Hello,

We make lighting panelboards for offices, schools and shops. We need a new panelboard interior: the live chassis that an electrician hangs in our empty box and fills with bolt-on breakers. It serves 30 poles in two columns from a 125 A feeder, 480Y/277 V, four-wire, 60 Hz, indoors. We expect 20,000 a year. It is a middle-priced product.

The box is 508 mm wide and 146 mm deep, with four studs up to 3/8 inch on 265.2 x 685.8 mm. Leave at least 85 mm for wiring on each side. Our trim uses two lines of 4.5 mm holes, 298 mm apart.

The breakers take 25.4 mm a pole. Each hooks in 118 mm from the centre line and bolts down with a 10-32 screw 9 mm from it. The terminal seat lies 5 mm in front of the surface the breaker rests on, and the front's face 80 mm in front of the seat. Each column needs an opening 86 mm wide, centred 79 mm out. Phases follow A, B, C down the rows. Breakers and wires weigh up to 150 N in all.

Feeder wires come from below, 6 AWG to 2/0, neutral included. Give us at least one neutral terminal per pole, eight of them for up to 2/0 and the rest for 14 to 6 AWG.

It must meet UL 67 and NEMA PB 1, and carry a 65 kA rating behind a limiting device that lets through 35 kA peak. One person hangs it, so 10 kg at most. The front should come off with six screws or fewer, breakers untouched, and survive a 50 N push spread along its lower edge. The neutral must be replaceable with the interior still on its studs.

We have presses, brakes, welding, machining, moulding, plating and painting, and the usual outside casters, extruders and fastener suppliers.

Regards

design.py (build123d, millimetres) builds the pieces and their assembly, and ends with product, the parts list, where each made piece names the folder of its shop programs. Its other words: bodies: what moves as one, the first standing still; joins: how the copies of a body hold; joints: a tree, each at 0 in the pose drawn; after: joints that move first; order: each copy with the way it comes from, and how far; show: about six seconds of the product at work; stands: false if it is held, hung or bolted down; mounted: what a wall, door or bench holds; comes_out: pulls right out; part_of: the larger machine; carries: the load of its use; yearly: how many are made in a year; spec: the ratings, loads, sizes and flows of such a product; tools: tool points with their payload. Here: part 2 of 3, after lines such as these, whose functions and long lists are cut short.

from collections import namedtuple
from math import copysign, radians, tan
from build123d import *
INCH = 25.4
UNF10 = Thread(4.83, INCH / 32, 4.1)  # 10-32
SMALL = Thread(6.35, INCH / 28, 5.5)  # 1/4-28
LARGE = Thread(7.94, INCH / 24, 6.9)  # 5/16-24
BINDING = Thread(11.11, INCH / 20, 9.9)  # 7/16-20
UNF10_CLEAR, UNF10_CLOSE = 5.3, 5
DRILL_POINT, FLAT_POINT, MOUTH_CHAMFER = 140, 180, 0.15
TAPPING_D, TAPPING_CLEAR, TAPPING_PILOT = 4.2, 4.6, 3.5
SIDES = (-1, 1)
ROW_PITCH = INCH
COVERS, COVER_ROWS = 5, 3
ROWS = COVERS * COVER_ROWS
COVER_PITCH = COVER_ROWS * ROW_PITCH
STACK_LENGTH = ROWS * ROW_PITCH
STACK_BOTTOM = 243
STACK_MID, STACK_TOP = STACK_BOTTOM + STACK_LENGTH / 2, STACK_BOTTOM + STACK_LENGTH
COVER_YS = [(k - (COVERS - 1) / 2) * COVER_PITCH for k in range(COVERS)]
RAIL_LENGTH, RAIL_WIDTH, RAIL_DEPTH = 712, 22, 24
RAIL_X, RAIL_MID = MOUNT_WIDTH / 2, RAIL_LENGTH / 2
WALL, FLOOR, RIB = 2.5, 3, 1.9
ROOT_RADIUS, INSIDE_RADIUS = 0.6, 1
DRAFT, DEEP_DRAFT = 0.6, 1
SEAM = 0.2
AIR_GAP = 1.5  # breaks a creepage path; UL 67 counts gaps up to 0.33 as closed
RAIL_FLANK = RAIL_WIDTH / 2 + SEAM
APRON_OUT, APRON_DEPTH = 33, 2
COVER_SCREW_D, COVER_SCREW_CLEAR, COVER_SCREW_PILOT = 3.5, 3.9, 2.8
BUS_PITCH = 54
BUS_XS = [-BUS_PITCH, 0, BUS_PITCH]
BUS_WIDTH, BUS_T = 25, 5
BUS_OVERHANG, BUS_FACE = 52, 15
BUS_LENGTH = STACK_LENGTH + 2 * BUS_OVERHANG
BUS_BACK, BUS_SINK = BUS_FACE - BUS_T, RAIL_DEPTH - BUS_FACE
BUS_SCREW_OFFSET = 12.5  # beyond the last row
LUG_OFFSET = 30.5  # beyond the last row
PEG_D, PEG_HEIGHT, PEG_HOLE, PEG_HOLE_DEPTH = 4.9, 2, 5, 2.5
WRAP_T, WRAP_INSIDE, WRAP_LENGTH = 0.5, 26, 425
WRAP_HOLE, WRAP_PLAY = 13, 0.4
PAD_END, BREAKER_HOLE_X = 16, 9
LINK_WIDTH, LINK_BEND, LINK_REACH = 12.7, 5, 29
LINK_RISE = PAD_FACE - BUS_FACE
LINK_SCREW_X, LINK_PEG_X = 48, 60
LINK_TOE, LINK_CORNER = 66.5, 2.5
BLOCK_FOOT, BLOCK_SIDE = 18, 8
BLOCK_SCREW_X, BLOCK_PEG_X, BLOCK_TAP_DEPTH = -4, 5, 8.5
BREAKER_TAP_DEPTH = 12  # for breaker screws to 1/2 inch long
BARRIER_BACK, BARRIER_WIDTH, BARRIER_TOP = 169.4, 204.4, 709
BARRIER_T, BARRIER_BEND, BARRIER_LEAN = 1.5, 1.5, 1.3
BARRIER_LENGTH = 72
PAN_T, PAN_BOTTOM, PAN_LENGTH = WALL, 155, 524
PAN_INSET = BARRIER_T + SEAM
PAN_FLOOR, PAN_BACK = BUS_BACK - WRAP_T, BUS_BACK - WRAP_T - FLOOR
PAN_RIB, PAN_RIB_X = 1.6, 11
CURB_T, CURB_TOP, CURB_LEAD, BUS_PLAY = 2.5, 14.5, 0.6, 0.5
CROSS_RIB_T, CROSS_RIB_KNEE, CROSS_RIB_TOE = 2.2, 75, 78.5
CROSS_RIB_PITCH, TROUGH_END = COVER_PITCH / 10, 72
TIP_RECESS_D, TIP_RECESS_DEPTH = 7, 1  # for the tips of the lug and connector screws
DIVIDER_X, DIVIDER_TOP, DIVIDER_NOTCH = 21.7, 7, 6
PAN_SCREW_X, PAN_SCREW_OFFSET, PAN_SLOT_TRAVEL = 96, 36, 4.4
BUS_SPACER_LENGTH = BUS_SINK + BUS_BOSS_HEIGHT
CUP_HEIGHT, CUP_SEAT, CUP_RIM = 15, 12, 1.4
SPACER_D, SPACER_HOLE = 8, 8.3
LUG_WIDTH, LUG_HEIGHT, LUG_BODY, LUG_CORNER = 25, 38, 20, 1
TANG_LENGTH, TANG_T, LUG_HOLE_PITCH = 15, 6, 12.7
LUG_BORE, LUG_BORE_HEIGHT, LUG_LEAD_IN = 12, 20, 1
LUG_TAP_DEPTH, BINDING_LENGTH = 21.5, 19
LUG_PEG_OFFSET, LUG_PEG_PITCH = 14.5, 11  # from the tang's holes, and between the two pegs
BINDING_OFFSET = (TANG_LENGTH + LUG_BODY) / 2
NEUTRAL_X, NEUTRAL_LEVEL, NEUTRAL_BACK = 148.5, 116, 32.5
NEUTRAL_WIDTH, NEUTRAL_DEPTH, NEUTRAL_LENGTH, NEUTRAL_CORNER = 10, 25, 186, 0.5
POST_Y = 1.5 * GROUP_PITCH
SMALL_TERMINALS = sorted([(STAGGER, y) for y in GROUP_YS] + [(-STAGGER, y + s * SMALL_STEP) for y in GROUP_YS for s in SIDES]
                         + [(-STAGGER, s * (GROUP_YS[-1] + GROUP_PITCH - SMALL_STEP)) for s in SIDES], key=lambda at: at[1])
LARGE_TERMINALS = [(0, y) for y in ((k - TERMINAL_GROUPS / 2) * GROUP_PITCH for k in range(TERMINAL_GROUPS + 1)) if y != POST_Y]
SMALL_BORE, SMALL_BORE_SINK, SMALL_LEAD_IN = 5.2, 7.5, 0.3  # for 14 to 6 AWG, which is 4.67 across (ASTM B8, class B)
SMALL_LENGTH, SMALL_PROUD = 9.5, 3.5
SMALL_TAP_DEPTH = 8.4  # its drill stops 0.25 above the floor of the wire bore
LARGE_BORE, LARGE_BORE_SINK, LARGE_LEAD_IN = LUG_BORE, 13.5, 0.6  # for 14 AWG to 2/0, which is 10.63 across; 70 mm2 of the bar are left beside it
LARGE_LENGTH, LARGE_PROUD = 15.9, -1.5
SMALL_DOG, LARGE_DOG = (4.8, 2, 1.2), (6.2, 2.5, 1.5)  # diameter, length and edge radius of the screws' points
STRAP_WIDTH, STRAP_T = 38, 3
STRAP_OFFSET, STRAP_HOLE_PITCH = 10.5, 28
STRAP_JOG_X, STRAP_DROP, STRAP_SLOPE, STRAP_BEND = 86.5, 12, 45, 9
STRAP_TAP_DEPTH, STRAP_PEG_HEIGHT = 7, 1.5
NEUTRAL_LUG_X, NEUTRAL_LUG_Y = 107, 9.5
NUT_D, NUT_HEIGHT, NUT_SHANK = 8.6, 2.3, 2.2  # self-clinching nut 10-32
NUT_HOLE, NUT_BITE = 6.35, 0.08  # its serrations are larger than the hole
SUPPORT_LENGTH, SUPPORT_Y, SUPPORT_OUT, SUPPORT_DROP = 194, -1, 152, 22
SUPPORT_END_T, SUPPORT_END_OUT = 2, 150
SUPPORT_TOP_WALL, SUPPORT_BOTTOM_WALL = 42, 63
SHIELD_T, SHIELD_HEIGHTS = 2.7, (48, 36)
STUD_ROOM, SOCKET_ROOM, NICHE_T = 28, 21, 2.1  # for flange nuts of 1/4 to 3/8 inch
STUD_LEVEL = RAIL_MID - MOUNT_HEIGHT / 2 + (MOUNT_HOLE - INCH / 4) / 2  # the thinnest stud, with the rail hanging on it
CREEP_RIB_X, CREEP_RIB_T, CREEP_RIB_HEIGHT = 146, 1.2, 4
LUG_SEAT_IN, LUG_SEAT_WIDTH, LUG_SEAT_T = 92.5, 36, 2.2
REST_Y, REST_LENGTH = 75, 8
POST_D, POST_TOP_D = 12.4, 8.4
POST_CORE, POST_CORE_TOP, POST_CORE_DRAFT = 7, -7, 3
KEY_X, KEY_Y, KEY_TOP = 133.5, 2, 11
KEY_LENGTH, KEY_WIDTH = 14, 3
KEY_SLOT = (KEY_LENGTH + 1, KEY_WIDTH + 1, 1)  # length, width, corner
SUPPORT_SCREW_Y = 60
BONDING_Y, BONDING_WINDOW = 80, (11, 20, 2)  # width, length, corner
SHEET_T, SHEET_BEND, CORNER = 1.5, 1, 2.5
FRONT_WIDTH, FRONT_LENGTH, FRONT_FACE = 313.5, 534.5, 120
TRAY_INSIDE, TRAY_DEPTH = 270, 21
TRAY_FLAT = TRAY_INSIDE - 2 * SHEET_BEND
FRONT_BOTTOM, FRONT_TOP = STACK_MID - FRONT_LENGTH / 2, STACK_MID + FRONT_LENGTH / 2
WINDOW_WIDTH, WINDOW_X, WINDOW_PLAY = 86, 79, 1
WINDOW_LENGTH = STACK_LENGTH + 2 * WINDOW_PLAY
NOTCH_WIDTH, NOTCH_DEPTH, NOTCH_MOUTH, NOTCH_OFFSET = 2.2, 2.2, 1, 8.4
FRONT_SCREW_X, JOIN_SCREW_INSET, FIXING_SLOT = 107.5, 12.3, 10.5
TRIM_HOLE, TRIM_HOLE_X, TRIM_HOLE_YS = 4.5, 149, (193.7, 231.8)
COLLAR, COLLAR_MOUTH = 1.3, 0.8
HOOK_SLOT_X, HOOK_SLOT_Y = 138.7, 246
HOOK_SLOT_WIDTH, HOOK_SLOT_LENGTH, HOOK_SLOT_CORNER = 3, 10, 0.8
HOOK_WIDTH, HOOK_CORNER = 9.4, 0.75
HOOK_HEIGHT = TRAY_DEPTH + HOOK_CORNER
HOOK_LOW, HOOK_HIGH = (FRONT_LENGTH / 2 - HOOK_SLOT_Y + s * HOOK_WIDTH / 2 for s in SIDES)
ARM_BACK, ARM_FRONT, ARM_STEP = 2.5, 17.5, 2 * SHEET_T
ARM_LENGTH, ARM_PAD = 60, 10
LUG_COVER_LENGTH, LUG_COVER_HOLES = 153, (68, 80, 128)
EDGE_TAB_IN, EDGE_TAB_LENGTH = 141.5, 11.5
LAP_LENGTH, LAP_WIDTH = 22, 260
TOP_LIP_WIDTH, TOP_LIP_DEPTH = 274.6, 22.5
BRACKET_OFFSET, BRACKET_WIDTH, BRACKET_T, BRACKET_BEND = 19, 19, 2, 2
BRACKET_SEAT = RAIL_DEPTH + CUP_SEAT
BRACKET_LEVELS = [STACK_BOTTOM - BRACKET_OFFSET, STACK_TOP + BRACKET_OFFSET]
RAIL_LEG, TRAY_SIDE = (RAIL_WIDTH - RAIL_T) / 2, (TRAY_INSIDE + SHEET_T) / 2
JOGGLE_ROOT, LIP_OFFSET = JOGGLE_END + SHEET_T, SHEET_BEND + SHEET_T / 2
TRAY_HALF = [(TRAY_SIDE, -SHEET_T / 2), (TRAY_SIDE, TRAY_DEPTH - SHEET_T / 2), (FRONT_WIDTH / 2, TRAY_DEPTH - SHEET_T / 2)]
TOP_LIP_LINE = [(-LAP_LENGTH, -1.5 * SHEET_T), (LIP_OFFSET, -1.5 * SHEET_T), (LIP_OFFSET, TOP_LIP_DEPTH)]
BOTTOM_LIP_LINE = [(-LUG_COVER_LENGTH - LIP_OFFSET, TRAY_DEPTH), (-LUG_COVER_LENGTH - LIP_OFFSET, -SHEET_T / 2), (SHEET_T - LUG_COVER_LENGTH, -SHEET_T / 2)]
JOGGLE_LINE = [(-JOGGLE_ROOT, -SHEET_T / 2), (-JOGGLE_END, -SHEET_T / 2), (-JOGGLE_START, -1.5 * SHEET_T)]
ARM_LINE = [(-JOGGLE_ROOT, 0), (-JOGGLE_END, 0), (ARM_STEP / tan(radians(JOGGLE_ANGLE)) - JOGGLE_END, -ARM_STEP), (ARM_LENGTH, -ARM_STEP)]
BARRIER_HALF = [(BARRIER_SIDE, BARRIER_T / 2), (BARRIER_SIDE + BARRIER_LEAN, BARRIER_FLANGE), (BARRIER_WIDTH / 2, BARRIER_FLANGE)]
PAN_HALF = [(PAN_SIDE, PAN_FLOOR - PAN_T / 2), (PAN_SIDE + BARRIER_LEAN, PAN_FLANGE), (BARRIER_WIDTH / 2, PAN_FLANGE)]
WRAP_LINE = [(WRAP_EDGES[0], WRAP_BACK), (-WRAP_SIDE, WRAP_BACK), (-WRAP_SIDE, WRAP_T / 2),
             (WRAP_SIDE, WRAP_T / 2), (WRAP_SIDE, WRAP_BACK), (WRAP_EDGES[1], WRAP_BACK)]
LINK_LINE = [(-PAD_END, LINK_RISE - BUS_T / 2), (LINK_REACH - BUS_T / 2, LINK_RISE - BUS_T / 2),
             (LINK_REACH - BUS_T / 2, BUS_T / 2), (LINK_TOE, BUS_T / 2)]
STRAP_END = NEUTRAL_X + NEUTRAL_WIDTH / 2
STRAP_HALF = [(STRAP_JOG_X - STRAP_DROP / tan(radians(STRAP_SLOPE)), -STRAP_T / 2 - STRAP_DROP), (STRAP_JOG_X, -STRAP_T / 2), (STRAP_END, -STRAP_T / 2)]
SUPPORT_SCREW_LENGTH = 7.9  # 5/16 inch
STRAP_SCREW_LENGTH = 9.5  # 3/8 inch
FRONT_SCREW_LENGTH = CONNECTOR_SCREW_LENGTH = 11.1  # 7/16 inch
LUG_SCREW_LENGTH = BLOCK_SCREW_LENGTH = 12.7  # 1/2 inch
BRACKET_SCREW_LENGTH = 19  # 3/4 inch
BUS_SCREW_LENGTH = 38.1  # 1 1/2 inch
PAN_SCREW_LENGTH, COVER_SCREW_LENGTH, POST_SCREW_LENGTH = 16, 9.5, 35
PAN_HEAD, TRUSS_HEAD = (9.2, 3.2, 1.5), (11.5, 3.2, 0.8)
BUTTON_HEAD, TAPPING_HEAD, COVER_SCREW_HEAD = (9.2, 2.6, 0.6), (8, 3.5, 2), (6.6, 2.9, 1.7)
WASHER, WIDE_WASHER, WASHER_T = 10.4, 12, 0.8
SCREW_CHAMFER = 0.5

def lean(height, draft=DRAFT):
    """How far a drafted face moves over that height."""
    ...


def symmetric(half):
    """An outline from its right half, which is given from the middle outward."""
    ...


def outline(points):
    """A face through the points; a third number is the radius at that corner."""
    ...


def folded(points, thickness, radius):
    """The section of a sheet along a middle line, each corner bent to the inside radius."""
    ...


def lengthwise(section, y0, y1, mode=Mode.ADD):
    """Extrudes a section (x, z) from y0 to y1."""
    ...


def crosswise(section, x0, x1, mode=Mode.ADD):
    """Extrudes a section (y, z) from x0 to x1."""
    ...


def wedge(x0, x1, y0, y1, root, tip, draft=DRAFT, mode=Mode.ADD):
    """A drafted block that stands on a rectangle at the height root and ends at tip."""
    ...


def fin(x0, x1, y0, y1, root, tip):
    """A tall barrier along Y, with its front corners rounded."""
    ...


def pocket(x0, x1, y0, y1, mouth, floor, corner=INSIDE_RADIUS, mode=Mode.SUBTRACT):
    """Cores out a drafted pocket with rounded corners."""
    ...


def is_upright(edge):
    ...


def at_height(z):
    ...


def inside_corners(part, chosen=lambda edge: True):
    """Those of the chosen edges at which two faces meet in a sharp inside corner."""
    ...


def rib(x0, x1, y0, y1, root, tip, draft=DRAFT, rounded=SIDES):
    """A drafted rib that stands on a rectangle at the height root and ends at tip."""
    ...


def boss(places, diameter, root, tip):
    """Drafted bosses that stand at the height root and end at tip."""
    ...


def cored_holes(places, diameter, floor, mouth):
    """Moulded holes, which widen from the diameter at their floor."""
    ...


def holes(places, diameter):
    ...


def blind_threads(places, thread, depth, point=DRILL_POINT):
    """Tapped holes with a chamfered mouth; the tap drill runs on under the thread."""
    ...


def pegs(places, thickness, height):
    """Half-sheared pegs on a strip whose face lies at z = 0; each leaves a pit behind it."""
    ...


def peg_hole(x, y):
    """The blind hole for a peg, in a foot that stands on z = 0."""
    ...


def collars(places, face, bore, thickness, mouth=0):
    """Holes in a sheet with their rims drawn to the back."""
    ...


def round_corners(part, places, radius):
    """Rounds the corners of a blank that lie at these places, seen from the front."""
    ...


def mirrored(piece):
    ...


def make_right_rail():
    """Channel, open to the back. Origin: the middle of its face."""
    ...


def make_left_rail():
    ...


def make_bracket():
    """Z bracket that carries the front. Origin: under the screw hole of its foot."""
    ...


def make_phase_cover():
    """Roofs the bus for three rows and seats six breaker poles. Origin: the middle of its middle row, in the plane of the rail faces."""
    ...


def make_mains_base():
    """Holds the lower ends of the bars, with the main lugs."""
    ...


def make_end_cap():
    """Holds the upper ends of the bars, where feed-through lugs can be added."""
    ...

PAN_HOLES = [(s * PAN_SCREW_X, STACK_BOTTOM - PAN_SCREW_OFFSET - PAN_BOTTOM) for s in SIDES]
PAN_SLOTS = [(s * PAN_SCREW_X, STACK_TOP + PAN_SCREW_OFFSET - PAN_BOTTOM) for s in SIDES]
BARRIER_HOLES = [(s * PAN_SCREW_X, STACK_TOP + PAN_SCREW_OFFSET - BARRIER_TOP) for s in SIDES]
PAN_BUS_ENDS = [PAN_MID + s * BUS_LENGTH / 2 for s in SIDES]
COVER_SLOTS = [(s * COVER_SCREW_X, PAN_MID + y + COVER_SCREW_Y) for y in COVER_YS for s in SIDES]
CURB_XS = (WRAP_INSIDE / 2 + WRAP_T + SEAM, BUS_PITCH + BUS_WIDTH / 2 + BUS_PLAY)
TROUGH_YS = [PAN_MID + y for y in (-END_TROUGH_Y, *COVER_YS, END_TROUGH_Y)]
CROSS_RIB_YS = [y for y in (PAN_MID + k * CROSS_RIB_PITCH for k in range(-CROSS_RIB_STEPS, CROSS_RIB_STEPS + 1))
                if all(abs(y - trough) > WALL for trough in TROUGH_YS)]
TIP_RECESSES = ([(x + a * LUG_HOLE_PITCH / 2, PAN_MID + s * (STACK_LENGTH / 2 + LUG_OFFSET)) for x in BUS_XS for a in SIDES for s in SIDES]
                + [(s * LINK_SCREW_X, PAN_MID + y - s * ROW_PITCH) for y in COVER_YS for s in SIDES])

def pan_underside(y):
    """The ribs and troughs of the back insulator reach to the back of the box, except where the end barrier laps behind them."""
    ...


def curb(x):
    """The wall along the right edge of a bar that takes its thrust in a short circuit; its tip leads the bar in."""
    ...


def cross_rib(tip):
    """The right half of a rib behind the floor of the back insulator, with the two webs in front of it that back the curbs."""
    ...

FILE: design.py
def screw_rooms():
    """Hollows the floor of the back insulator for the screws that stand out behind the bars. Those of the centre connectors
    and the bus screws lie in troughs, which run on past the outer curbs so that no pull has to pass round them."""
    half, weir = CROSS_RIB_PITCH - CROSS_RIB_T / 2, RIB / 2 + ROOT_RADIUS
    spans = [sorted((s * (DIVIDER_X + weir), s * TROUGH_END)) for s in SIDES] + [(weir - DIVIDER_X, DIVIDER_X - weir)]
    for y in TROUGH_YS:
        for x0, x1 in spans:
            pocket(x0, x1, y - half, y + half, CURB_TOP, pan_underside(y) + PAN_T)
    cored_holes(TIP_RECESSES, TIP_RECESS_D, PAN_FLOOR - TIP_RECESS_DEPTH, PAN_FLOOR)


def make_back_insulator():
    """Ribbed tray in which the bars lie. A short circuit drives them apart: curbs take that thrust along their edges, the floor close behind them
    ties the curbs together, and cross ribs keep it flat. Origin: its lower end, at the back of the box"""
    ribs = {tip: cross_rib(tip) for tip in (SEAM, PAN_INSET)}
    middle, stop = (0, PAN_FLOOR - PAN_T / 2), BUS_PITCH - BUS_WIDTH / 2 - BUS_PLAY
    with BuildPart() as pan:
        lengthwise(folded([middle, *PAN_HALF], PAN_T, BARRIER_BEND), 0, PAN_LENGTH)
        slant = lean(RAIL_DEPTH - PAN_FLOOR)
        crosswise(outline([(0, 0), (0, PAN_FLOOR), (slant, RAIL_DEPTH), (PAN_LENGTH - slant, RAIL_DEPTH), (PAN_LENGTH, PAN_FLOOR), (PAN_LENGTH, 0)]),
                  0, BARRIER_WIDTH, Mode.INTERSECT)
        lengthwise(outline([(0, PAN_BACK), (CROSS_RIB_TOE, PAN_BACK), PAN_HALF[0], middle]), 0, PAN_LENGTH)
        # Two low ribs bear each outer bar and a third takes its slight inward pull; a tall divider stands between the phases.
        for x in (BUS_PITCH + s * PAN_RIB_X for s in SIDES):
            wedge(x - PAN_RIB / 2, x + PAN_RIB / 2, *PAN_BUS_ENDS, PAN_FLOOR, BUS_BACK)
        rib(stop - PAN_RIB, stop, *PAN_BUS_ENDS, PAN_FLOOR, BUS_FACE - AIR_GAP)
        rib(DIVIDER_X - RIB / 2, DIVIDER_X + RIB / 2, 0, PAN_LENGTH, PAN_FLOOR, RAIL_DEPTH + DIVIDER_TOP)
        for x in CURB_XS:
            curb(x)
        add([Pos(0, y) * ribs[pan_underside(y)] for y in CROSS_RIB_YS])
        mirror(about=Plane.YZ)
        for y in TROUGH_YS:
            wedge(-TROUGH_END - PAN_T, TROUGH_END + PAN_T, y - CROSS_RIB_PITCH, y + CROSS_RIB_PITCH, PAN_BACK, pan_underside(y))
        screw_rooms()
        # The dividers end just above the bars, so floor and curbs stand back from the centre bar beyond its wrap: over 50.8 of creepage (UL 67)
        bare = BUS_WIDTH / 2 + AIR_GAP + lean(BUS_T)
        pocket(-bare, bare, TROUGH_YS[-1], PAN_LENGTH + WALL, CURB_TOP, BUS_BACK - AIR_GAP)
        # The right divider is notched for the apron of each phase cover.
        sill, crest = RAIL_DEPTH - APRON_DEPTH - AIR_GAP, RAIL_DEPTH + DIVIDER_TOP
        notch = symmetric([(DIVIDER_NOTCH / 2, sill, INSIDE_RADIUS), (DIVIDER_NOTCH / 2 + lean(crest - sill), crest)])
        for k in range(COVERS):
            crosswise(Pos(STACK_BOTTOM + k * COVER_PITCH - PAN_BOTTOM, 0) * outline(notch), DIVIDER_X - RIB, DIVIDER_X + RIB, Mode.SUBTRACT)
        holes(PAN_HOLES, TAPPING_CLEAR)
        # All but the two lowest screws stand in slots, for the tray's shrinkage and its growth when warm.
        with BuildSketch():
            for places, width in ((PAN_SLOTS, TAPPING_CLEAR), (COVER_SLOTS, COVER_SCREW_CLEAR)):
                with Locations(*places):
                    SlotCenterToCenter(PAN_SLOT_TRAVEL, width, rotation=90)
        extrude(amount=RAIL_DEPTH, mode=Mode.SUBTRACT)
    return pan.part


def make_end_barrier():
    """Laps behind the back insulator and shields the box beyond the bar ends. Origin: its top end, at the back of the box."""
    with BuildPart() as barrier:
        lengthwise(folded(symmetric(BARRIER_HALF), BARRIER_T, BARRIER_BEND), -BARRIER_LENGTH, 0)
        holes(BARRIER_HOLES, TAPPING_CLEAR)
    return barrier.part


# Phase conductors

BAR_END_HOLES = [(x, s * (STACK_LENGTH / 2 + y)) for s in SIDES
                 for x, y in ((0, BUS_SCREW_OFFSET), (-LUG_HOLE_PITCH / 2, LUG_OFFSET), (LUG_HOLE_PITCH / 2, LUG_OFFSET))]
BAR_END_PEGS = [(a * LUG_PEG_PITCH / 2, s * (STACK_LENGTH / 2 + LUG_OFFSET + LUG_PEG_OFFSET)) for a in SIDES for s in SIDES]
OUTER_BAR_HOLES = BAR_END_HOLES + [(LINK_SCREW_X - BUS_PITCH, y - ROW_PITCH) for y in COVER_YS]
OUTER_BAR_PEGS = BAR_END_PEGS + [(LINK_PEG_X - BUS_PITCH, y - ROW_PITCH) for y in COVER_YS]
CENTRE_BAR_HOLES = [(BLOCK_SCREW_X, y) for y in COVER_YS]
CENTRE_BAR_PEGS = BAR_END_PEGS + [(BLOCK_PEG_X, y) for y in COVER_YS]
BREAKER_HOLES = [(s * BREAKER_HOLE_X, 0) for s in SIDES]
LINK_FOOT_HOLES = {LINK_SCREW_X: UNF10_CLOSE, LINK_PEG_X: PEG_HOLE}
BLOCK_HALF = [(BLOCK_FOOT / 2, 0), (PAD_END, LINK_RISE - BLOCK_SIDE), (PAD_END, LINK_RISE)]
WRAP_HOLES = [(0, s * (STACK_LENGTH / 2 + BUS_SCREW_OFFSET)) for s in SIDES]
TANG_HOLES = [(s * LUG_HOLE_PITCH / 2, 0) for s in SIDES]
LUG_MOUTH = (0, -BINDING_OFFSET - LUG_BODY / 2, LUG_BORE_HEIGHT)
WRAP_WINDOW = (BLOCK_FOOT + 2 * WRAP_PLAY, LINK_WIDTH + 2 * WRAP_PLAY)


def bus_bar(tapped_holes, peg_places):
    """Its pegs keep the lugs and connectors from turning on their screws. Origin: the middle of its face"""
    with BuildPart() as bar:
        with BuildSketch():
            RectangleRounded(BUS_WIDTH, BUS_LENGTH, CORNER)
        extrude(amount=-BUS_T)
        holes(tapped_holes, UNF10.d)
        pegs(peg_places, BUS_T, PEG_HEIGHT)
    return bar.part


def make_outer_bus_bar():
    """Phase C; turned end for end it is phase A."""
    return bus_bar(OUTER_BAR_HOLES, OUTER_BAR_PEGS)


def make_centre_bus_bar():
    """Phase B; the screws of its connectors pass through it from behind."""
    with BuildPart() as bar:
        add(bus_bar(BAR_END_HOLES, CENTRE_BAR_PEGS))
        holes(CENTRE_BAR_HOLES, UNF10_CLOSE)
    return bar.part


def make_bus_wrap():
    """Film wrapped round the centre bar, with a window for each connector. Origin: the middle of the bar's face"""
    with BuildPart() as wrap:
        lengthwise(folded(WRAP_LINE, WRAP_T, WRAP_T), -WRAP_LENGTH / 2, WRAP_LENGTH / 2)
        with BuildSketch():
            with GridLocations(0, COVER_PITCH, 1, COVERS):
                RectangleRounded(*WRAP_WINDOW, WRAP_T)
            # The bosses of mains base and end cap pass through it and hold it in place.
            with Locations(*WRAP_HOLES):
                Circle(WRAP_HOLE / 2)
        extrude(amount=WRAP_T, mode=Mode.SUBTRACT)
    return wrap.part


def make_outer_connector():
    """A strap from an outer bar up to the pad for two breakers. Origin: the middle of the row, in the plane of the bar faces."""
    with BuildPart() as link:
        lengthwise(folded(LINK_LINE, BUS_T, LINK_BEND), -LINK_WIDTH / 2, LINK_WIDTH / 2)
        round_corners(link, [(x, s * LINK_WIDTH / 2) for x, _ in (LINK_LINE[0], LINK_LINE[-1]) for s in SIDES], LINK_CORNER)
        holes(BREAKER_HOLES, UNF10.d)
        for x, diameter in LINK_FOOT_HOLES.items():
            holes([(x, 0)], diameter)
    return link.part


def make_centre_connector():
    """A block that is pegged and screwed to the centre bar, with the pad for two breakers. Origin: the middle of its foot"""
    with BuildPart() as block:
        lengthwise(outline(symmetric(BLOCK_HALF)), -LINK_WIDTH / 2, LINK_WIDTH / 2)
        blind_threads([Location((BLOCK_SCREW_X, 0, 0), (180, 0, 0))], UNF10, BLOCK_TAP_DEPTH)
        peg_hole(BLOCK_PEG_X, 0)
        blind_threads([(x, y, LINK_RISE) for x, y in BREAKER_HOLES], UNF10, BREAKER_TAP_DEPTH)
    return block.part


def lug_section():
    """The extrusion from which the lugs are sawn, in (y, z)."""
    heel, mouth = -TANG_LENGTH / 2, -TANG_LENGTH / 2 - LUG_BODY
    with BuildSketch(mode=Mode.PRIVATE) as section:
        add(outline([(-heel, 0), (-heel, TANG_T), (heel, TANG_T), (heel, LUG_HEIGHT), (mouth, LUG_HEIGHT), (mouth, 0)]))
        fillet(section.vertices(), LUG_CORNER)
    return section.sketch.face()


def make_lug():
    """Mechanical lug with a two-hole tang; two pegs under its body take the torque of the binding screw. Origin: under the tang, between its holes"""
    with BuildPart() as lug:
        crosswise(lug_section(), -LUG_WIDTH / 2, LUG_WIDTH / 2)
        holes(TANG_HOLES, UNF10_CLEAR)
        for s in SIDES:
            peg_hole(s * LUG_PEG_PITCH / 2, -LUG_PEG_OFFSET)
        with Locations(Location(LUG_MOUTH, (90, 0, 0))):
            CounterSinkHole(LUG_BORE / 2, LUG_BORE / 2 + LUG_LEAD_IN, counter_sink_angle=90)
        blind_threads([(0, -BINDING_OFFSET, LUG_HEIGHT)], BINDING, LUG_TAP_DEPTH)
    return lug.part


# Neutral

STRAP_HOLE_YS = [s * STRAP_HOLE_PITCH / 2 for s in SIDES]
STRAP_THREADS = [(0, STRAP_OFFSET + y) for y in STRAP_HOLE_YS]
SMALL_BORES = [(y, NEUTRAL_DEPTH - SMALL_BORE_SINK) for _, y in SMALL_TERMINALS]
LARGE_BORES = [(y, NEUTRAL_DEPTH - LARGE_BORE_SINK) for _, y in sorted(LARGE_TERMINALS + [(0, POST_Y)])]
POSTS = [(NEUTRAL_X - RAIL_X, s * POST_Y) for s in SIDES]
NEUTRAL_LUG_HOLES = [(a * NEUTRAL_LUG_X + s * LUG_HOLE_PITCH / 2, NEUTRAL_LUG_Y) for a in SIDES for s in SIDES]  # the lug fits either side
NEUTRAL_LUG_PEGS = [(a * NEUTRAL_LUG_X + s * LUG_PEG_PITCH / 2, NEUTRAL_LUG_Y - LUG_PEG_OFFSET) for a in SIDES for s in SIDES]


def make_neutral_bar():
    """Seventeen small and five large terminals, entered from either side; the mounting screw takes the sixth. Origin: the middle of its back."""
    with BuildPart() as bar:
        with BuildSketch(Plane.XZ):
            RectangleRounded(NEUTRAL_WIDTH, NEUTRAL_DEPTH, NEUTRAL_CORNER, align=(Align.CENTER, Align.MIN))
        extrude(amount=NEUTRAL_LENGTH / 2, both=True)
        for bores, diameter, lead_in in ((SMALL_BORES, SMALL_BORE, SMALL_LEAD_IN), (LARGE_BORES, LARGE_BORE, LARGE_LEAD_IN)):
            with Locations(*[Location((s * NEUTRAL_WIDTH / 2, y, z), (0, s * 90, 0)) for s in SIDES for y, z in bores]):
                CounterSinkHole(diameter / 2, diameter / 2 + lead_in, NEUTRAL_WIDTH / 2, counter_sink_angle=90)
        holes([(0, POST_Y)], TAPPING_CLEAR)
        # The tap drills end above the floors of the wire bores, so that each wire lies on an unbroken seat.
        blind_threads([(x, y, NEUTRAL_DEPTH) for x, y in SMALL_TERMINALS], SMALL, SMALL_TAP_DEPTH, FLAT_POINT)
        blind_threads([(x, y, NEUTRAL_DEPTH) for x, y in LARGE_TERMINALS], LARGE, LARGE_BORE_SINK, FLAT_POINT)
        blind_threads([Location(at, (180, 0, 0)) for at in STRAP_THREADS], UNF10, STRAP_TAP_DEPTH, FLAT_POINT)
    return bar.part


def make_neutral_strap():
    """Joins the neutral bars, dipping behind the feeders. Origin: its middle, in the plane of the bars' backs."""
    with BuildPart() as strap:
        lengthwise(folded(symmetric(STRAP_HALF), STRAP_T, STRAP_BEND), -STRAP_WIDTH / 2, STRAP_WIDTH / 2)
        round_corners(strap, [(a * STRAP_END, s * STRAP_WIDTH / 2) for a in SIDES for s in SIDES], CORNER)
        holes([(s * NEUTRAL_X, y) for s in SIDES for y in STRAP_HOLE_YS], UNF10_CLEAR)
        holes(NEUTRAL_LUG_HOLES, NUT_HOLE)
        pegs(NEUTRAL_LUG_PEGS, STRAP_T, STRAP_PEG_HEIGHT)
        with BuildSketch():
            with Locations(*[(s * KEY_X, KEY_Y - STRAP_OFFSET) for s in SIDES]):
                RectangleRounded(*KEY_SLOT)
        extrude(amount=-STRAP_T, mode=Mode.SUBTRACT)
    return strap.part


def support_end(side, height):
    """Where an end of a neutral support lies at that height: its end walls lean outward."""
    return SUPPORT_Y + side * (SUPPORT_LENGTH / 2 + lean(SUPPORT_DROP + height, DEEP_DRAFT))


def support_length():
    """The room between the outer faces of the end walls, in (y, z)."""
    return outline([(support_end(s, z), z) for s in SIDES for z in (SUPPORT_BOTTOM_WALL, -SUPPORT_DROP)[::s]])


def post_cores(mode):
    """The hollows in the posts of a neutral support, open to the back and toward the rail."""
    with BuildPart(mode=Mode.PRIVATE) as cores:
        with BuildSketch(Plane.XY.offset(-SUPPORT_DROP)):
            with Locations(*[(x - POST_CORE / 2, y) for x, y in POSTS]):
                SlotCenterToCenter(POST_CORE, POST_CORE)
        extrude(amount=SUPPORT_DROP + POST_CORE_TOP, taper=POST_CORE_DRAFT)
        fillet(cores.edges().filter_by(at_height(POST_CORE_TOP)), INSIDE_RADIUS)
    add(cores.part, mode=mode)


def creepage_rib():
    """The corner of the bar may touch the shield where it curves round the stud. A rib under the lower end wall
    keeps over 25.4 of creepage from there to rail and nut (UL 67)"""
    x, back, front = CREEP_RIB_X - RAIL_X, -SUPPORT_DROP, SUPPORT_BOTTOM_WALL
    with BuildPart() as blade:
        lengthwise(outline([(x + s * (CREEP_RIB_T / 2 + lean(z - back)), z) for s in SIDES for z in (back, front)[::s]]), -SUPPORT_LENGTH, 0)
        crosswise(outline([(support_end(-1, z) - proud, z) for proud, z in ((0, back), (0, front), (CREEP_RIB_HEIGHT, front), (CREEP_RIB_HEIGHT, back))]),
                  x - WALL, x + WALL, Mode.INTERSECT)
    return blade.part


def make_right_neutral_support():
    """A saddle on the rail that carries a neutral bar on two posts and a rest, clear of the walls round it.
    Origin: level with the middle of the bar, on the middle line of the rail's face."""
    bar, out, wall_out, key = (x - RAIL_X for x in (NEUTRAL_X, SUPPORT_OUT, SUPPORT_END_OUT, KEY_X))
    slant, ledge, seat = lean(SUPPORT_DROP), WALL - SUPPORT_DROP, NEUTRAL_BACK - RAIL_DEPTH
    flank, shield = RAIL_FLANK + WALL, bar - NEUTRAL_WIDTH / 2 - AIR_GAP
    cup_in, stud = LUG_SEAT_IN - RAIL_X, [(0, STUD_LEVEL - NEUTRAL_LEVEL)]
    cup_low, cup_high = (STRAP_OFFSET + s * LUG_SEAT_WIDTH / 2 for s in SIDES)
    with BuildPart() as support:
        # Saddle, and the ledge behind the bar
        lengthwise(outline([(-flank - slant, -SUPPORT_DROP), (out, -SUPPORT_DROP), (out, ledge), (flank + slant, ledge, INSIDE_RADIUS),
                            (flank, WALL, WALL), (-flank, WALL, WALL)]), -SUPPORT_LENGTH, SUPPORT_LENGTH)
        # End walls
        for s, height, wall_in in ((1, SUPPORT_TOP_WALL, WALL - RAIL_FLANK), (-1, SUPPORT_BOTTOM_WALL, shield - SHIELD_T)):
            with BuildPart():
                lengthwise(outline([(wall_in, ledge), (out, ledge), (wall_out, height), (wall_in + lean(height - WALL, DEEP_DRAFT), height), (wall_in, WALL)]),
                           -SUPPORT_LENGTH, SUPPORT_LENGTH)
                crosswise(outline([(support_end(s, z) - s * inset, z) for inset, z in ((0, ledge), (0, height), (SUPPORT_END_T, height), (SUPPORT_END_T, ledge))]),
                          -out, out, Mode.INTERSECT)
        # Below and above the strap a shield stops the wire ends and parts the bar from the earthed screws.
        for s, height in zip(SIDES, SHIELD_HEIGHTS):
            ends = sorted((STRAP_OFFSET + s * (STRAP_WIDTH / 2 + WALL), s * SUPPORT_LENGTH))
            fin(shield - SHIELD_T, shield, *ends, WALL, height)
        # The lower shield curves round the nut on the box's stud
        with BuildPart():
            boss(stud, SOCKET_ROOM + 2 * NICHE_T, 0, SHIELD_HEIGHTS[0])
            crosswise(support_length(), shield - SHIELD_T / 2, out, Mode.INTERSECT)
        crosswise(support_length(), -out, out, Mode.INTERSECT)
        add(creepage_rib())
        fillet(inside_corners(support.part, lambda edge: is_upright(edge) and edge.center().Z > WALL), INSIDE_RADIUS)
        fillet(inside_corners(support.part, lambda edge: edge.center().Z < FLOOR), ROOT_RADIUS)
        with Locations(*[(x, y, (seat - SUPPORT_DROP) / 2) for x, y in POSTS]):
            Cone(POST_D / 2, POST_TOP_D / 2, seat + SUPPORT_DROP)
        fillet(inside_corners(support.part, lambda edge: abs(abs(edge.center().Y) - POST_Y) < POST_D), ROOT_RADIUS)
        # The rim of a cup bears the neutral strap, under the lug and across the saddle
        with BuildPart():
            wedge(cup_in, key + KEY_LENGTH / 2, cup_low, cup_high, -SUPPORT_DROP, seat - STRAP_T)
            pocket(cup_in + LUG_SEAT_T, out, cup_low + LUG_SEAT_T, cup_high - LUG_SEAT_T, seat - STRAP_T, ledge)
        # The channel for the rail; at the lower end saddle and walls leave room for the stud's nut and its socket
        lengthwise(outline(symmetric([(RAIL_FLANK, 0, INSIDE_RADIUS), (RAIL_FLANK + slant, -SUPPORT_DROP)])), -SUPPORT_LENGTH, SUPPORT_LENGTH, Mode.SUBTRACT)
        wedge(-out, shield - SHIELD_T - INSIDE_RADIUS, -SUPPORT_LENGTH, STUD_ROOM - SUPPORT_LENGTH / 2, WALL, -SUPPORT_DROP, mode=Mode.SUBTRACT)
        cored_holes(stud, SOCKET_ROOM, -WALL, SUPPORT_BOTTOM_WALL)
        # The posts are cored from behind; a floor under each pilot hole parts the live screw from the rail
        post_cores(Mode.SUBTRACT)
        cored_holes(POSTS, TAPPING_PILOT, POST_CORE_TOP + WALL, seat)
        holes([(0, s * SUPPORT_SCREW_Y) for s in SIDES], UNF10_CLEAR)
        # At a service entrance the strap of a bonding kit reaches the rail through a window
        with BuildSketch():
            with Locations((0, BONDING_Y)):
                RectangleRounded(*BONDING_WINDOW)
        extrude(amount=WALL, mode=Mode.SUBTRACT)
        # A key locates the neutral strap.
        wedge(key - KEY_LENGTH / 2, key + KEY_LENGTH / 2, KEY_Y - KEY_WIDTH / 2, KEY_Y + KEY_WIDTH / 2, WALL, KEY_TOP)
        # A rest behind the bar's upper end takes the push of a screwdriver
        wedge(shield + AIR_GAP, shield + AIR_GAP + RIB, REST_Y - REST_LENGTH / 2, REST_Y + REST_LENGTH / 2, 0, seat)
        fillet(inside_corners(support.part, lambda edge: edge.center().Z < SUPPORT_TOP_WALL), ROOT_RADIUS)
    return support.part


def make_left_neutral_support():
    return mirrored(make_right_neutral_support())


# Front

def tray():
    """Section of dead front and lug cover, with the face at z = 0."""
    return folded(symmetric(TRAY_HALF), SHEET_T, SHEET_BEND)


def breaker_window():
    """The opening for a column of breakers, notched on both sides in each row."""
    with BuildSketch(mode=Mode.PRIVATE) as window:
        Rectangle(WINDOW_WIDTH, WINDOW_LENGTH)
        with Locations(*[(s * WINDOW_WIDTH / 2, -s * NOTCH_OFFSET) for s in SIDES]):
            with GridLocations(0, ROW_PITCH, 1, ROWS):
                SlotOverall(2 * NOTCH_DEPTH, NOTCH_WIDTH)
        fillet([v for v in window.vertices() if abs(abs(v.X) - WINDOW_WIDTH / 2) < 0.01 and abs(v.Y) < STACK_LENGTH / 2], NOTCH_MOUTH)
    return window.sketch


def make_dead_front():
    """The shield round the breakers. Origin: the middle of its face."""
    window = breaker_window()
    with BuildPart() as front:
        lengthwise(tray(), -FRONT_LENGTH / 2, FRONT_LENGTH / 2)
        round_corners(front, [(a * FRONT_WIDTH / 2, s * FRONT_LENGTH / 2) for a in SIDES for s in SIDES], CORNER)
        with BuildSketch():
            with GridLocations(2 * WINDOW_X, 0, 2, 1):
                add(window)
            with GridLocations(2 * FRONT_SCREW_X, STACK_LENGTH + 2 * BRACKET_OFFSET, 2, 2):
                SlotOverall(FIXING_SLOT, UNF10_CLEAR, rotation=90)
            with GridLocations(2 * FRONT_SCREW_X, FRONT_LENGTH - 2 * JOIN_SCREW_INSET, 2, 2):
                Circle(UNF10_CLEAR / 2)
            with GridLocations(2 * HOOK_SLOT_X, 2 * HOOK_SLOT_Y, 2, 2):
                RectangleRounded(HOOK_SLOT_WIDTH, HOOK_SLOT_LENGTH, HOOK_SLOT_CORNER)
        extrude(amount=TRAY_DEPTH, both=True, mode=Mode.SUBTRACT)
        collars([(a * TRIM_HOLE_X, s * y) for a in SIDES for s in SIDES for y in TRIM_HOLE_YS], TRAY_DEPTH, TRIM_HOLE, SHEET_T, COLLAR_MOUTH)
    return front.part


ARM_END = [(ARM_LENGTH, ARM_BACK, CORNER),
           *[(y, z, HOOK_CORNER) for y, z in ((ARM_LENGTH, TRAY_DEPTH - SHEET_T), (ARM_LENGTH - ARM_PAD, TRAY_DEPTH - SHEET_T), (ARM_LENGTH - ARM_PAD, ARM_FRONT),
                                              (HOOK_HIGH, ARM_FRONT), (HOOK_HIGH, HOOK_HEIGHT), (HOOK_LOW, HOOK_HEIGHT), (HOOK_LOW, ARM_FRONT))]]

def hook_arm():
    """The right side wall of the lug cover steps outward and runs on to a hook, which stands in a slot of the dead front's flange.
    Beyond it a pad bears on the back of that flange, so that a push on the cover cannot fold it in at the seam."""
    with BuildPart() as arm:
        extrude(folded([(TRAY_SIDE - step, y) for y, step in ARM_LINE], SHEET_T, SHEET_BEND), amount=HOOK_HEIGHT)
        crosswise(outline([(-JOGGLE_ROOT, ARM_BACK), *ARM_END, (-JOGGLE_ROOT, ARM_FRONT)]), 0, FRONT_WIDTH / 2, Mode.INTERSECT)
    return arm.part


def make_lug_cover():
    """Carries the tray on over the main lugs. Origin: the middle of the seam, on the face."""
    middle, arm = -SHEET_T / 2, hook_arm()
    tabs = [(-LAP_WIDTH / 2, LAP_WIDTH / 2, 0, LAP_LENGTH), (EDGE_TAB_IN, FRONT_WIDTH / 2, TRAY_DEPTH, EDGE_TAB_LENGTH),
            (-FRONT_WIDTH / 2, -EDGE_TAB_IN, TRAY_DEPTH, EDGE_TAB_LENGTH)]
    with BuildPart() as cover:
        lengthwise(tray(), -LUG_COVER_LENGTH, -SEAM)
        round_corners(cover, [(s * FRONT_WIDTH / 2, -LUG_COVER_LENGTH) for s in SIDES], CORNER)
        # A lap, two edge tabs and two arms are lanced at their roots and joggled behind the dead front.
        for x0, x1, face, length in tabs:
            with Locations(((x0 + x1) / 2, 0, face + middle)):
                Box(x1 - x0, 2 * JOGGLE_ROOT, SHEET_T, mode=Mode.SUBTRACT)
            crosswise(folded([(y, face + z) for y, z in JOGGLE_LINE + [(length, middle - SHEET_T)]], SHEET_T, SHEET_BEND), x0, x1)
            round_corners(cover, [(x0, length), (x1, length)], CORNER)
        with Locations((0, 0, ARM_BACK)):
            Box(FRONT_WIDTH, 2 * JOGGLE_ROOT, ARM_FRONT - ARM_BACK, align=(Align.CENTER, Align.CENTER, Align.MIN), mode=Mode.SUBTRACT)
        add([arm, mirrored(arm)])
        crosswise(folded(BOTTOM_LIP_LINE, SHEET_T, SHEET_BEND), -TRAY_FLAT / 2, TRAY_FLAT / 2)
        collars([(s * TRIM_HOLE_X, -y) for s in SIDES for y in LUG_COVER_HOLES], TRAY_DEPTH, TRIM_HOLE, SHEET_T, COLLAR_MOUTH)
        collars([(s * FRONT_SCREW_X, JOIN_SCREW_INSET) for s in SIDES], -SHEET_T, UNF10.d, SHEET_T)
    return cover.part


def make_end_piece():
    """Angle that closes the top of the tray. Origin: the middle of the dead front's top edge, on its face."""
    with BuildPart() as piece:
        crosswise(folded(TOP_LIP_LINE, SHEET_T, SHEET_BEND), -TOP_LIP_WIDTH / 2, TOP_LIP_WIDTH / 2)
        round_corners(piece, [(s * TOP_LIP_WIDTH / 2, -LAP_LENGTH) for s in SIDES], CORNER)
        collars([(s * FRONT_SCREW_X, -JOIN_SCREW_INSET) for s in SIDES], -SHEET_T, UNF10.d, SHEET_T)
    return piece.part


# Bought fasteners. A screw's origin is under its head or captive washer, or on top of a headless one; the shank points to -z.

def recess(top, depth, slot=0, square=0, hexagon=0, cross=0):
    with BuildSketch(Plane.XY.offset(top), mode=Mode.PRIVATE) as drive:
        if slot:
            Rectangle(INCH, slot)
        if square:
            Rectangle(square, square, rotation=45)
        if hexagon:
            RegularPolygon(hexagon / 2, 6, major_radius=False)
        if cross:
            Rectangle(cross, 1)
            Rectangle(1, cross)
    extrude(drive.sketch, amount=-depth, mode=Mode.SUBTRACT)


def headed_screw(diameter, length, head, height, rim, washer=0, **drive):
    """A screw with a domed head; washer: the diameter of a captive conical washer, drawn pressed flat."""
    lift = WASHER_T if washer else 0
    tip = lift - length
    with BuildPart() as screw:
        with BuildSketch(Plane.XZ):
            with BuildLine():
                crown, edge = (0.29 * head, lift + height), (head / 2, lift + rim)
                Polyline(crown, (0, lift + height), (0, tip), (diameter / 2 - SCREW_CHAMFER, tip),
                         (diameter / 2, tip + SCREW_CHAMFER), (diameter / 2, 0), (head / 2, 0), edge)
                RadiusArc(crown, edge, head / 2)
            make_face()
        revolve(axis=Axis.Z)
        if washer:
            Cylinder(washer / 2, lift, align=(Align.CENTER, Align.CENTER, Align.MIN))
        recess(lift + height, 0.6 * height, **drive)
    return screw.part


def headless_screw(diameter, length, point, depth, **drive):
    with BuildPart() as screw:
        Cylinder(diameter / 2, length, align=(Align.CENTER, Align.CENTER, Align.MAX))
        chamfer(screw.edges().sort_by(Axis.Z)[0], point)
        chamfer(screw.edges().sort_by(Axis.Z)[-1], SCREW_CHAMFER)
        recess(0, depth, **drive)
    return screw.part


def terminal_screw(diameter, length, dog, dog_length, dog_radius, **drive):
    """A headless screw whose dog point reaches past the end of the thread into the wire's cradle. Its rounded edge does not notch the wire."""
    with BuildPart() as screw:
        add(headless_screw(diameter, length - dog_length, (diameter - dog) / 2, 2, **drive))
        with Locations((0, 0, dog_length / 2 - length)):
            Cylinder(dog / 2, dog_length)
        fillet(screw.edges().sort_by(Axis.Z)[0], dog_radius)
    return screw.part


def make_front_screw():
    return headed_screw(UNF10.d, FRONT_SCREW_LENGTH, *TRUSS_HEAD, slot=1.3, square=3.3)


def make_bracket_screw():
    return headed_screw(UNF10.d, BRACKET_SCREW_LENGTH, *PAN_HEAD, hexagon=4)


def spacer(length):
    """A steel sleeve; it stands on z = 0."""
    with BuildPart() as sleeve:
        Cylinder(SPACER_D / 2, length, align=(Align.CENTER, Align.CENTER, Align.MIN))
        Hole(UNF10_CLEAR / 2)
    return sleeve.part


def make_bracket_spacer():
    """Clamped between bracket and rail, it earths the front through metal alone"""
    return spacer(CUP_SEAT)


def make_bus_spacer():
    """Takes the force of a bus screw off the plastic boss, which lies captive between bar and washer"""
    return spacer(BUS_SPACER_LENGTH)


def make_support_screw():
    return headed_screw(UNF10.d, SUPPORT_SCREW_LENGTH, *TRUSS_HEAD, cross=4.6)


def make_bus_screw():
    return headed_screw(UNF10.d, BUS_SCREW_LENGTH, *PAN_HEAD, washer=WIDE_WASHER, cross=4.6)


def make_connector_screw():
    return headed_screw(UNF10.d, CONNECTOR_SCREW_LENGTH, *PAN_HEAD, washer=WASHER, hexagon=4)


def make_block_screw():
    return headed_screw(UNF10.d, BLOCK_SCREW_LENGTH, *PAN_HEAD, washer=WASHER, hexagon=4)


def make_lug_screw():
    return headed_screw(UNF10.d, LUG_SCREW_LENGTH, *PAN_HEAD, washer=WASHER, hexagon=4)


def make_clinch_nut():
    """Stands on z = 0; its serrated shank points to -z."""
    with BuildPart() as nut:
        Cylinder(NUT_D / 2, NUT_HEIGHT, align=(Align.CENTER, Align.CENTER, Align.MIN))
        Cylinder((NUT_HOLE + NUT_BITE) / 2, NUT_SHANK, align=(Align.CENTER, Align.CENTER, Align.MAX))
        Hole(UNF10.d / 2)
    return nut.part


def make_strap_screw():
    return headed_screw(UNF10.d, STRAP_SCREW_LENGTH, *BUTTON_HEAD, washer=WIDE_WASHER, hexagon=3.2)


def make_insulator_screw():
    return headed_screw(TAPPING_D, PAN_SCREW_LENGTH, *TAPPING_HEAD, cross=4.4)


def make_cover_screw():
    return headed_screw(COVER_SCREW_D, COVER_SCREW_LENGTH, *COVER_SCREW_HEAD, cross=3.8)


def make_post_screw():
    return headed_screw(TAPPING_D, POST_SCREW_LENGTH, *TAPPING_HEAD, hexagon=3)


def make_binding_screw():
    return headless_screw(BINDING.d, BINDING_LENGTH, 2, 6, hexagon=5.56)


def make_small_terminal_screw():
    return terminal_screw(SMALL.d, SMALL_LENGTH, *SMALL_DOG, slot=1, square=2.8)


def make_large_terminal_screw():
    return terminal_screw(LARGE.d, LARGE_LENGTH, *LARGE_DOG, slot=1.2)


def place(x, level, depth, turn=0):
    """Stands a piece up, facing the front."""
    return Location((x, -depth, level), (90, 0, turn))


def behind(x, level, depth):
    """The place of a screw that goes in from the back."""
    return Location((x, -depth, level), (-90, 0, 0))


# Places (x or side, level, ...) of the copies
HALF_TURN = {-1: 180, 1: 0}
STRAP_LEVEL = NEUTRAL_LEVEL + STRAP_OFFSET
NEUTRAL_FACE = NEUTRAL_BACK + NEUTRAL_DEPTH
BRACKETS = [(s, z) for z in BRACKET_LEVELS for s in SIDES]
OUTER_LINKS = [(s, STACK_MID + y - s * ROW_PITCH) for s in SIDES for y in COVER_YS]
BUS_FIXINGS = [(x, z) for z in (STACK_BOTTOM - BUS_SCREW_OFFSET, STACK_TOP + BUS_SCREW_OFFSET) for x in BUS_XS]
LUGS = [(x, STACK_BOTTOM - LUG_OFFSET, BUS_FACE) for x in BUS_XS] + [(NEUTRAL_LUG_X, STRAP_LEVEL + NEUTRAL_LUG_Y, NEUTRAL_BACK)]
BINDING_SCREWS = [(x, z - BINDING_OFFSET, depth + LUG_BORE_HEIGHT + BINDING_LENGTH) for x, z, depth in LUGS]
SMALL_SCREWS = [(s * NEUTRAL_X + x, NEUTRAL_LEVEL + y, NEUTRAL_FACE + SMALL_PROUD) for s in SIDES for x, y in SMALL_TERMINALS]
LARGE_SCREWS = [(s * NEUTRAL_X + x, NEUTRAL_LEVEL + y, NEUTRAL_FACE + LARGE_PROUD) for s in SIDES for x, y in LARGE_TERMINALS]
FRONT_SCREWS = [(s * FRONT_SCREW_X, z, FRONT_FACE)
                for z in BRACKET_LEVELS + [FRONT_BOTTOM + JOIN_SCREW_INSET, FRONT_TOP - JOIN_SCREW_INSET] for s in SIDES]
FRONT_SLOT_ANGLES = [-20, -30, 70, -35, 60, 45, 0, -45]
INSULATOR_SCREWS = [(s * PAN_SCREW_X, z, RAIL_DEPTH - grip)
                    for z, grip in ((STACK_BOTTOM - PAN_SCREW_OFFSET, PAN_T), (STACK_TOP + PAN_SCREW_OFFSET, PAN_T + BARRIER_T)) for s in SIDES]

if __name__ == "__main__":
    bracket, phase_cover, outer_bar, lug, neutral_bar = make_bracket(), make_phase_cover(), make_outer_bus_bar(), make_lug(), make_neutral_bar()
    outer_connector, centre_connector, bracket_spacer = make_outer_connector(), make_centre_connector(), make_bracket_spacer()
    front_screw, bracket_screw, support_screw, bus_screw = make_front_screw(), make_bracket_screw(), make_support_screw(), make_bus_screw()
    connector_screw, block_screw, lug_screw, strap_screw = make_connector_screw(), make_block_screw(), make_lug_screw(), make_strap_screw()
    insulator_screw, post_screw, clinch_nut, bus_spacer = make_insulator_screw(), make_post_screw(), make_clinch_nut(), make_bus_spacer()
    binding_screw, small_screw, large_screw, cover_screw = make_binding_screw(), make_small_terminal_screw(), make_large_terminal_screw(), make_cover_screw()
    assembly = Compound(children=[
        place(-RAIL_X, RAIL_MID, RAIL_DEPTH) * make_left_rail(),  # Left rail-1
        place(RAIL_X, RAIL_MID, RAIL_DEPTH) * make_right_rail(),  # Right rail-1
        place(0, STACK_BOTTOM, RAIL_DEPTH) * make_mains_base(),  # Mains base-1
        place(0, STACK_TOP, RAIL_DEPTH, 180) * make_end_cap(),  # End cap-1
        *[place(s * RAIL_X, z, RAIL_DEPTH) * bracket_spacer for s, z in BRACKETS],  # Bracket spacer
        *[place(s * RAIL_X, z, BRACKET_SEAT, HALF_TURN[s]) * bracket for s, z in BRACKETS],  # Bracket
        *[place(s * RAIL_X, z, BRACKET_SEAT + BRACKET_T) * bracket_screw for s, z in BRACKETS],  # Bracket screw
        *[place(s * BUS_PITCH, STACK_MID, BUS_FACE, HALF_TURN[s]) * outer_bar for s in SIDES],  # Outer bus bar
        place(0, STACK_MID, BUS_FACE) * make_centre_bus_bar(),  # Centre bus bar-1
        place(0, STACK_MID, BUS_FACE) * make_bus_wrap(),  # Bus wrap-1
        *[place(0, z, BUS_FACE, HALF_TURN[s]) * outer_connector for s, z in OUTER_LINKS],  # Outer connector
        *[place(0, STACK_MID + y, BUS_FACE) * centre_connector for y in COVER_YS],  # Centre connector
        *[place(s * LINK_SCREW_X, z, BUS_FACE + BUS_T) * connector_screw for s, z in OUTER_LINKS],  # Connector screw
        *[behind(BLOCK_SCREW_X, STACK_MID + y, BUS_BACK) * block_screw for y in COVER_YS],  # Block screw
        *[place(x, z, BUS_FACE) * bus_spacer for x, z in BUS_FIXINGS],  # Bus spacer
        *[place(x, z, BUS_FACE + BUS_SPACER_LENGTH) * bus_screw for x, z in BUS_FIXINGS],  # Bus screw
        *[place(0, STACK_MID + y, RAIL_DEPTH) * phase_cover for y in COVER_YS],  # Phase cover
        place(0, PAN_BOTTOM, 0) * make_back_insulator(),  # Back insulator-1
        place(0, BARRIER_TOP, 0) * make_end_barrier(),  # End barrier-1
        *[behind(*at) * insulator_screw for at in INSULATOR_SCREWS],  # Insulator screw
        *[behind(x, PAN_BOTTOM + y, RAIL_DEPTH - PAN_T) * cover_screw for x, y in COVER_SLOTS],  # Cover screw
        *[place(*at) * lug for at in LUGS],  # Lug
        *[place(x + s * LUG_HOLE_PITCH / 2, z, depth + TANG_T) * lug_screw for x, z, depth in LUGS for s in SIDES],  # Lug screw
        *[place(*at) * binding_screw for at in BINDING_SCREWS],  # Binding screw
        place(-RAIL_X, NEUTRAL_LEVEL, RAIL_DEPTH) * make_left_neutral_support(),  # Left neutral support-1
        place(RAIL_X, NEUTRAL_LEVEL, RAIL_DEPTH) * make_right_neutral_support(),  # Right neutral support-1
        *[place(a * RAIL_X, NEUTRAL_LEVEL + s * SUPPORT_SCREW_Y, RAIL_DEPTH + WALL) * support_screw for a in SIDES for s in SIDES],  # Support screw
        *[place(s * NEUTRAL_X, NEUTRAL_LEVEL, NEUTRAL_BACK) * neutral_bar for s in SIDES],  # Neutral bar
        place(0, STRAP_LEVEL, NEUTRAL_BACK) * make_neutral_strap(),  # Neutral strap-1
        *[behind(x, STRAP_LEVEL + y, NEUTRAL_BACK - STRAP_T) * clinch_nut for x, y in NEUTRAL_LUG_HOLES],  # Clinch nut
        *[behind(s * NEUTRAL_X, STRAP_LEVEL + y, NEUTRAL_BACK - STRAP_T) * strap_screw for s in SIDES for y in STRAP_HOLE_YS],  # Strap screw
        *[place(s * NEUTRAL_X, NEUTRAL_LEVEL + POST_Y, NEUTRAL_FACE) * post_screw for s in SIDES],  # Post screw
        *[place(*at, -45) * small_screw for at in SMALL_SCREWS],  # Small terminal screw
        *[place(*at, 50) * large_screw for at in LARGE_SCREWS],  # Large terminal screw
        place(0, STACK_MID, FRONT_FACE) * make_dead_front(),  # Dead front-1
        place(0, FRONT_BOTTOM, FRONT_FACE) * make_lug_cover(),  # Lug cover-1
        place(0, FRONT_TOP, FRONT_FACE) * make_end_piece(),  # End piece-1
        *[place(*at, angle) * front_screw for at, angle in zip(FRONT_SCREWS, FRONT_SLOT_ANGLES)],  # Front screw
    ])


def copies(name, last, first=1):
    return [f"{name}-{k}" for k in range(first, last + 1)]


def tapped(places, top, bottom, thread=UNF10):
    return [{"male": False, "d": thread.d, "pitch": thread.pitch, "from": [x, y, top], "to": [x, y, bottom]} for x, y in places]


def made(name, material, finish, **more):
    return {name: {"folder": name.lower().replace(" ", "_"), "material": material, "finish": finish, **more}}


def screw_entry(name, length, finish="zinc steel", thread=UNF10, tapping=False):
    shank = {"male": True, "d": thread.d, "pitch": -thread.pitch if tapping else thread.pitch, "from": [0, 0, 0], "to": [0, 0, -length]}
    return {"bought": name, "material": "steel", "finish": finish, "threads": [shank]}


def spacer_entry(length):
    return {"bought": f"round steel spacer {SPACER_D} x {UNF10_CLEAR} x {length}", "material": "steel", "finish": "zinc steel"}


def screw_joint(name, at, pitch, turns_in, turns_out):
    x, level, depth = at
    return {"name": name, "type": "screw", "on": "chassis", "moves": name, "at": [x, -depth, level], "axis": FORWARD, "pitch": pitch,
            "range": [-360 * turns_in, 360 * turns_out], "comes_out": True}


def put(names, way, travel):
    return {"put": names, "from": way, "travel": travel}


FORWARD, BACKWARD = [0, -1, 0], [0, 1, 0]
GALVANISED = ("galvanised steel DX51D", "zinc steel")
PAINTED = ("steel DC01", "#b4babc paint")
INSULATING = ("PC V0", "black plastic")
TINNED = "tin"
